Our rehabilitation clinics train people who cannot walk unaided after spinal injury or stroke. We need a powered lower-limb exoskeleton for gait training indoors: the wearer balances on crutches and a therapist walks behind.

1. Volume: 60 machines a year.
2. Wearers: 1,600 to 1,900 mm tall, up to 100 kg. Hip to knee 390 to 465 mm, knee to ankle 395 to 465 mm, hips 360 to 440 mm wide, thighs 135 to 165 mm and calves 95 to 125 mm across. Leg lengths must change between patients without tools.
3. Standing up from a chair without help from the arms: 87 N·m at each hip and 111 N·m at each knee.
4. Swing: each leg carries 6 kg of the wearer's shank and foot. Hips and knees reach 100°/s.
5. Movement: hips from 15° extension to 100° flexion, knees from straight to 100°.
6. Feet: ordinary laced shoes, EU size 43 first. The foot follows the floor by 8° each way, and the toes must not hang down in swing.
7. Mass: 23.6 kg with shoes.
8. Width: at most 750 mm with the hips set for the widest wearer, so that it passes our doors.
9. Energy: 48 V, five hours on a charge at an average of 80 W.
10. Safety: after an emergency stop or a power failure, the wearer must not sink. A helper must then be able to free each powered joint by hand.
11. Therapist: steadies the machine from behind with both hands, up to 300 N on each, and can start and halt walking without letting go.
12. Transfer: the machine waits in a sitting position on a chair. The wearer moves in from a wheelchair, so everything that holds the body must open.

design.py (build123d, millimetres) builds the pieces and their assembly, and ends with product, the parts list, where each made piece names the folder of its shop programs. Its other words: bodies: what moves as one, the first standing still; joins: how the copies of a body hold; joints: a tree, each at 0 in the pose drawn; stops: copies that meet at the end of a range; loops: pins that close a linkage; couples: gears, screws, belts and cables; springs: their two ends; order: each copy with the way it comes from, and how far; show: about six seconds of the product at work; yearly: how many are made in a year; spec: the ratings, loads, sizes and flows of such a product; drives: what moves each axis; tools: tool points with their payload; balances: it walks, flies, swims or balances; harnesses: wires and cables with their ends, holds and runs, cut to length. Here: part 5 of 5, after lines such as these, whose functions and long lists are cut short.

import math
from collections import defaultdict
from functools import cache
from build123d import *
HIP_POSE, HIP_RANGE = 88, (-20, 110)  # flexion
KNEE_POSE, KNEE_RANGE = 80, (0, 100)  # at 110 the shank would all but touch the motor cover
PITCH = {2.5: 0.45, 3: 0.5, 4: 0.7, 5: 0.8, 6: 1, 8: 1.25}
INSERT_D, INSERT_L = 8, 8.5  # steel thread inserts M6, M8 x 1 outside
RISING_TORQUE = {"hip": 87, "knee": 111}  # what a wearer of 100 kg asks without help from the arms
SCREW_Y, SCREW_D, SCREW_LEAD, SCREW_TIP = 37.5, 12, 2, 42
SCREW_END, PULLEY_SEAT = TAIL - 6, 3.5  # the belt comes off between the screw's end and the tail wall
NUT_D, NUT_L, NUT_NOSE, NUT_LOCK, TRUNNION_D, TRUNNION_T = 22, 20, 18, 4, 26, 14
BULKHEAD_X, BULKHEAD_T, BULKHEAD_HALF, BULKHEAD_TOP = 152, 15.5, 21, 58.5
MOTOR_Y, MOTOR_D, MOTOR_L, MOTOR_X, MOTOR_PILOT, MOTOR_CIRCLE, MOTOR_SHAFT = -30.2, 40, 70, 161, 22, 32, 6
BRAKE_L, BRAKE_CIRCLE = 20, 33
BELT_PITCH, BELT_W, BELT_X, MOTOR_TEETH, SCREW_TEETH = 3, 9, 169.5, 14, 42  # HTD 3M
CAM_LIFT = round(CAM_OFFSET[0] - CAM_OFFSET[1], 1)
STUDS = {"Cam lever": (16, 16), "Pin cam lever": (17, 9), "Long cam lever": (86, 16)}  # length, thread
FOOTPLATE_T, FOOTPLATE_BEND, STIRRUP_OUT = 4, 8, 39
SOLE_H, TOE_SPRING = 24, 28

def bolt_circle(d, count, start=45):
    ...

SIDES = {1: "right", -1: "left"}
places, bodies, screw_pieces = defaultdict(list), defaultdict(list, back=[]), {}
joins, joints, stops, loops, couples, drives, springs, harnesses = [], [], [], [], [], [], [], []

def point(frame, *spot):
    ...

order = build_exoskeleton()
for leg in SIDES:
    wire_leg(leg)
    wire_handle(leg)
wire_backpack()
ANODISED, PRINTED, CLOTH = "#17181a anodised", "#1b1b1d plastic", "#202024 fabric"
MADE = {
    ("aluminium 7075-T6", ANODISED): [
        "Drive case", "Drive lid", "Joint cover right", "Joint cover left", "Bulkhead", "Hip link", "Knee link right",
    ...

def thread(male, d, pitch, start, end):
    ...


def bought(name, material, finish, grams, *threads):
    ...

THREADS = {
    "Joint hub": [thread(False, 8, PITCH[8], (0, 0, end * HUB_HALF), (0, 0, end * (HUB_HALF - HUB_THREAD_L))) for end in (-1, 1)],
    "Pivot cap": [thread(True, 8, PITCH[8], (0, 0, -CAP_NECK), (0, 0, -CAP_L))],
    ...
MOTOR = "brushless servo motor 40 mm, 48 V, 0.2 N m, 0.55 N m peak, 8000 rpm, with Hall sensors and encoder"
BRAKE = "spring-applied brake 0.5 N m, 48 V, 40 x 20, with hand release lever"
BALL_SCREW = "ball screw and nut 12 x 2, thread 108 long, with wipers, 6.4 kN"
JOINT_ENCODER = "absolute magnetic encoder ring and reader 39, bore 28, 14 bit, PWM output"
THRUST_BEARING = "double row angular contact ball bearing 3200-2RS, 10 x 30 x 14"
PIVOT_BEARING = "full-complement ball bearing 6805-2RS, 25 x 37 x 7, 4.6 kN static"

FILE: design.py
STOP_BUTTON = "emergency stop switch, mushroom head 30, bush M16, 2 NC, 60 V 3 A, solder tabs"
PANEL_THREAD = thread(True, 16, 1, (0, 0, -9.5), (0, 0, -0.5))
BOUGHT = {
    "Motor stator with encoder": bought(
        MOTOR, "steel", "black paint", 390,
        *(thread(False, 3, 0.5, (x, y, 0), (x, y, -8)) for x, y in bolt_circle(MOTOR_CIRCLE, 4, 0)),
        *(thread(False, 3, 0.5, (x, y, -MOTOR_L), (x, y, 7 - MOTOR_L)) for x, y in bolt_circle(BRAKE_CIRCLE, 3, 60))),
    "Motor rotor": bought(MOTOR, "steel", "bright steel", 110),
    "Brake": bought(BRAKE, "steel", "zinc steel", 135),
    "Brake disc": bought(BRAKE, "steel", "blackened steel", 15),
    "Brake lever": bought(BRAKE, "steel", "blackened steel", 7),
    "Ball screw": bought(BALL_SCREW, "bearing steel", "bright steel", 105,
                         thread(True, SCREW_D, SCREW_LEAD, (0, 0, SCREW_TIP), (0, 0, BULKHEAD_X - 1.5)),
                         thread(True, 8, 1, (0, 0, BELT_X + 1.5), (0, 0, SCREW_END))),
    "Ball nut": bought(BALL_SCREW, "bearing steel", "grey steel", 55,
                       thread(False, SCREW_D, SCREW_LEAD, (0, 0, TRUNNION_T / 2 - 12), (0, 0, TRUNNION_T / 2 + NUT_L)),
                       thread(True, NUT_NOSE, 1, (0, 0, TRUNNION_T / 2 - 12), (0, 0, TRUNNION_T / 2))),
    "Screw pulley": bought("timing pulley HTD 3M, 42 teeth, 9 mm belt, flatted bore 8", "aluminium", "aluminium", 24),
    "Motor pulley": bought("timing pulley HTD 3M, 14 teeth, 9 mm belt, flatted bore 6", "steel", "bright steel", 9),
    "Toothed belt": bought("timing belt HTD 3M, 9 wide, endless, 222 long", "rubber", "black rubber", 5),
    "Screw bearing outer ring": bought(THRUST_BEARING, "bearing steel", "bright steel", 37),
    "Screw bearing inner ring": bought(THRUST_BEARING, "bearing steel", "bright steel", 13),
    "Joint bearing outer ring": bought(PIVOT_BEARING, "bearing steel", "bright steel", 16),
    "Joint bearing inner ring": bought(PIVOT_BEARING, "bearing steel", "bright steel", 8),
    "Rod bush": bought("steel-backed PTFE-lined plain bearing 8 x 10 x 5.5 with a 15 x 1 flange, 140 MPa", "steel", "grey steel", 1.9),
    "Thread insert": bought("solid thread insert M6, M8 x 1 outside, 8.5 long, with thread lock", "stainless steel", "stainless steel",
                            1.5, thread(False, 6, 1, (0, 0, 0), (0, 0, INSERT_L)), thread(True, INSERT_D, 1, (0, 0, 0), (0, 0, INSERT_L))),
    "Compression limiter": bought("compression limiter for M8, 8.4 x 11 x 8", "steel", "zinc steel", 2.5),
    "Encoder ring": bought(JOINT_ENCODER, "steel", "grey steel", 19),
    "Encoder reader": bought(JOINT_ENCODER, "PA6", "black plastic", 5),
    "Stop buffer": bought("polyurethane buffer sleeve 8.7 x 12 x 16", "rubber", "#b5562a plastic", 1),
    "Cable bush": bought("split rubber cable bush 5 x 8 x 8", "rubber", "black rubber", 0.4),
    "Pulley lock nut": bought("self-locking shaft nut M8 x 1, 13 across flats, 5.5 high", "steel", "zinc steel", 4,
                              thread(False, 8, 1, (0, 0, 0), (0, 0, 5.5))),
    "Clinch nut M4": {"bought": "CLINCH M4"},
    "Clinch nut M5": {"bought": "CLINCH M5"},
    "Clinch stud": {"bought": "STUD M4x12"},
    "Gib screw": {"bought": "ISO4026 M6x12 with thread lock"},
    "Nut set screw": {"bought": "ISO4026 M4x4 with thread lock"},
    "Parallel key": bought("parallel key DIN 6885 A 5 x 5 x 50", "steel C45", "blackened steel", 9.5),
    "Lock nut M4": {"bought": "ISO10511 M4"},
    "Lock nut M5": {"bought": "ISO7040 M5"},
    "E-clip": {"bought": "DIN6799 6"},
    "Case dowel": {"bought": "ISO2338 2.5x10"},
    "Rail pin": {"bought": "ISO2338 3x14"},
    "Slide stop pin": {"bought": "ISO2338 4x8"},
    "Board standoff": {"bought": "STANDOFF M3x16"},
    "Ratchet buckle": bought("ratchet buckle for 22 mm ladder strap", "aluminium", "#2a2a2e paint", 26,
                             thread(False, 5, PITCH[5], (0, 0, 0), (0, 0, 4))),
    "Shin ladder strap": bought("toothed ladder strap 22 x 200", "TPU", "#222226 plastic", 14),
    "Thigh ladder strap": bought("toothed ladder strap 22 x 190", "TPU", "#222226 plastic", 13),
    "Handle grip": bought("ribbed foam rubber handlebar grip 22 x 34 x 117", "rubber", "black rubber", 25),
    "Ladder lock": bought("ladder lock buckle for 25 mm webbing", "acetal", "black plastic", 5),
    "Belt buckle": bought("socket of a side-release buckle for 25 mm webbing", "acetal", "black plastic", 4),
    "Belt buckle plug": bought("adjusting plug of a side-release buckle for 25 mm webbing", "acetal", "black plastic", 5),
    "Battery pack": bought("lithium-ion battery pack 13S3P, 48 V 10.5 Ah, 500 Wh, with protection and thermistor",
                           "ABS V0", "#1d3f8c plastic", 2150),
    "Emergency stop button": bought(STOP_BUTTON, "PA6", "yellow plastic", 10, PANEL_THREAD),
    "Emergency stop head": bought(STOP_BUTTON, "PA6", "red plastic", 6),
    "Power button": bought("panel push button 16 mm, latching, raised, 60 V 3 A", "PA6", "#1e8fd0 plastic", 12, PANEL_THREAD),
    "Charge socket": bought("round charge socket, bush M16, 2 pins, 125 V 7 A, solder tabs", "zinc", "chrome", 12, PANEL_THREAD),
    "Panel nut": bought("panel nut M16 x 1", "brass", "chrome", 3, thread(False, 16, 1, (0, 0, 0), (0, 0, 3))),
}
for lever, (length, threaded) in STUDS.items():
    unit = f"quick-release cam lever M6 x {length}, thread {threaded} long, lift {CAM_LIFT}"
    BOUGHT[f"{lever} washer"] = bought(unit, "steel", "blackened steel", 2.5)
    BOUGHT[lever] = bought(unit, "aluminium", ANODISED, 18)
    BOUGHT[f"{lever} stud"] = bought(unit, "stainless steel", "stainless steel", 7 + length // 5,
                                     thread(True, 6, 1, (0, 0, threaded - length), (0, 0, -length)))
for hand in SIDES.values():
    unit = f"laced sneaker, size 43, {hand}"
    BOUGHT[f"Shoe sole {hand}"] = bought(unit, "foam", "#eeeef2 plastic", 160)
    BOUGHT[f"Shoe insole {hand}"] = bought(unit, "foam", "#565c78 fabric", 10)
    BOUGHT[f"Shoe upper {hand}"] = bought(unit, "fabric", "#8d9097 fabric", 120)
    BOUGHT[f"Shoe lace {hand}"] = bought(unit, "fabric", "#565c78 fabric", 5)

SWING = {"hip": 35 - HIP_POSE, "knee": 60 - KNEE_POSE}
STRIKE = {"hip": 24 - HIP_POSE, "knee": 4 - KNEE_POSE}
STANCE = {"hip": -HIP_POSE, "knee": 2 - KNEE_POSE}
PUSH = {"hip": -14 - HIP_POSE, "knee": 12 - KNEE_POSE}
SEATED = {"hip": 0, "knee": 0}


def gait(right, left, seconds):
    return {"move": {f"{hand} {axis}": leg[axis] for hand, leg in (("right", right), ("left", left)) for axis in leg},
            "seconds": seconds}


product = {
    "name": "ExoAtlet I lower-limb rehabilitation exoskeleton",
    "yearly": 60,
    "pieces": {**{name: {"folder": name.lower().replace(" ", "_"), "material": material, "finish": finish,
                         **({"threads": THREADS[name]} if name in THREADS else {})}
                  for (material, finish), names in MADE.items() for name in names}, **BOUGHT, **screw_pieces},
    "bodies": dict(bodies),
    "joins": joins,
    "joints": joints,
    "stops": stops,
    "loops": loops,
    "couples": couples,
    "springs": springs,
    "drives": drives,
    "tools": [{"on": f"Footplate {hand}-1", "at": point(places[f"Footplate {hand}"][0], 0, 0, SOLE_H + FOOTPLATE_T),
               "payload_kg": 6} for hand in SIDES.values()],  # the shank and foot of a wearer of 100 kg, in swing
    "balances": True,
    "harnesses": harnesses,
    "order": order,
    "show": [gait(STANCE, STANCE, 1.6), gait(SWING, STANCE, 0.8), gait(STRIKE, PUSH, 0.8), gait(STANCE, SWING, 0.8),
             gait(PUSH, STRIKE, 0.8), gait(STANCE, STANCE, 0.5), gait(SEATED, SEATED, 1.5)],
    "spec": {"grams": 23600, "volts": 48, "watts": 80, "run_hours": 5,
             "loads": [{"joint": f"right {axis}", "newton_metres": torque} for axis, torque in RISING_TORQUE.items()]},
}
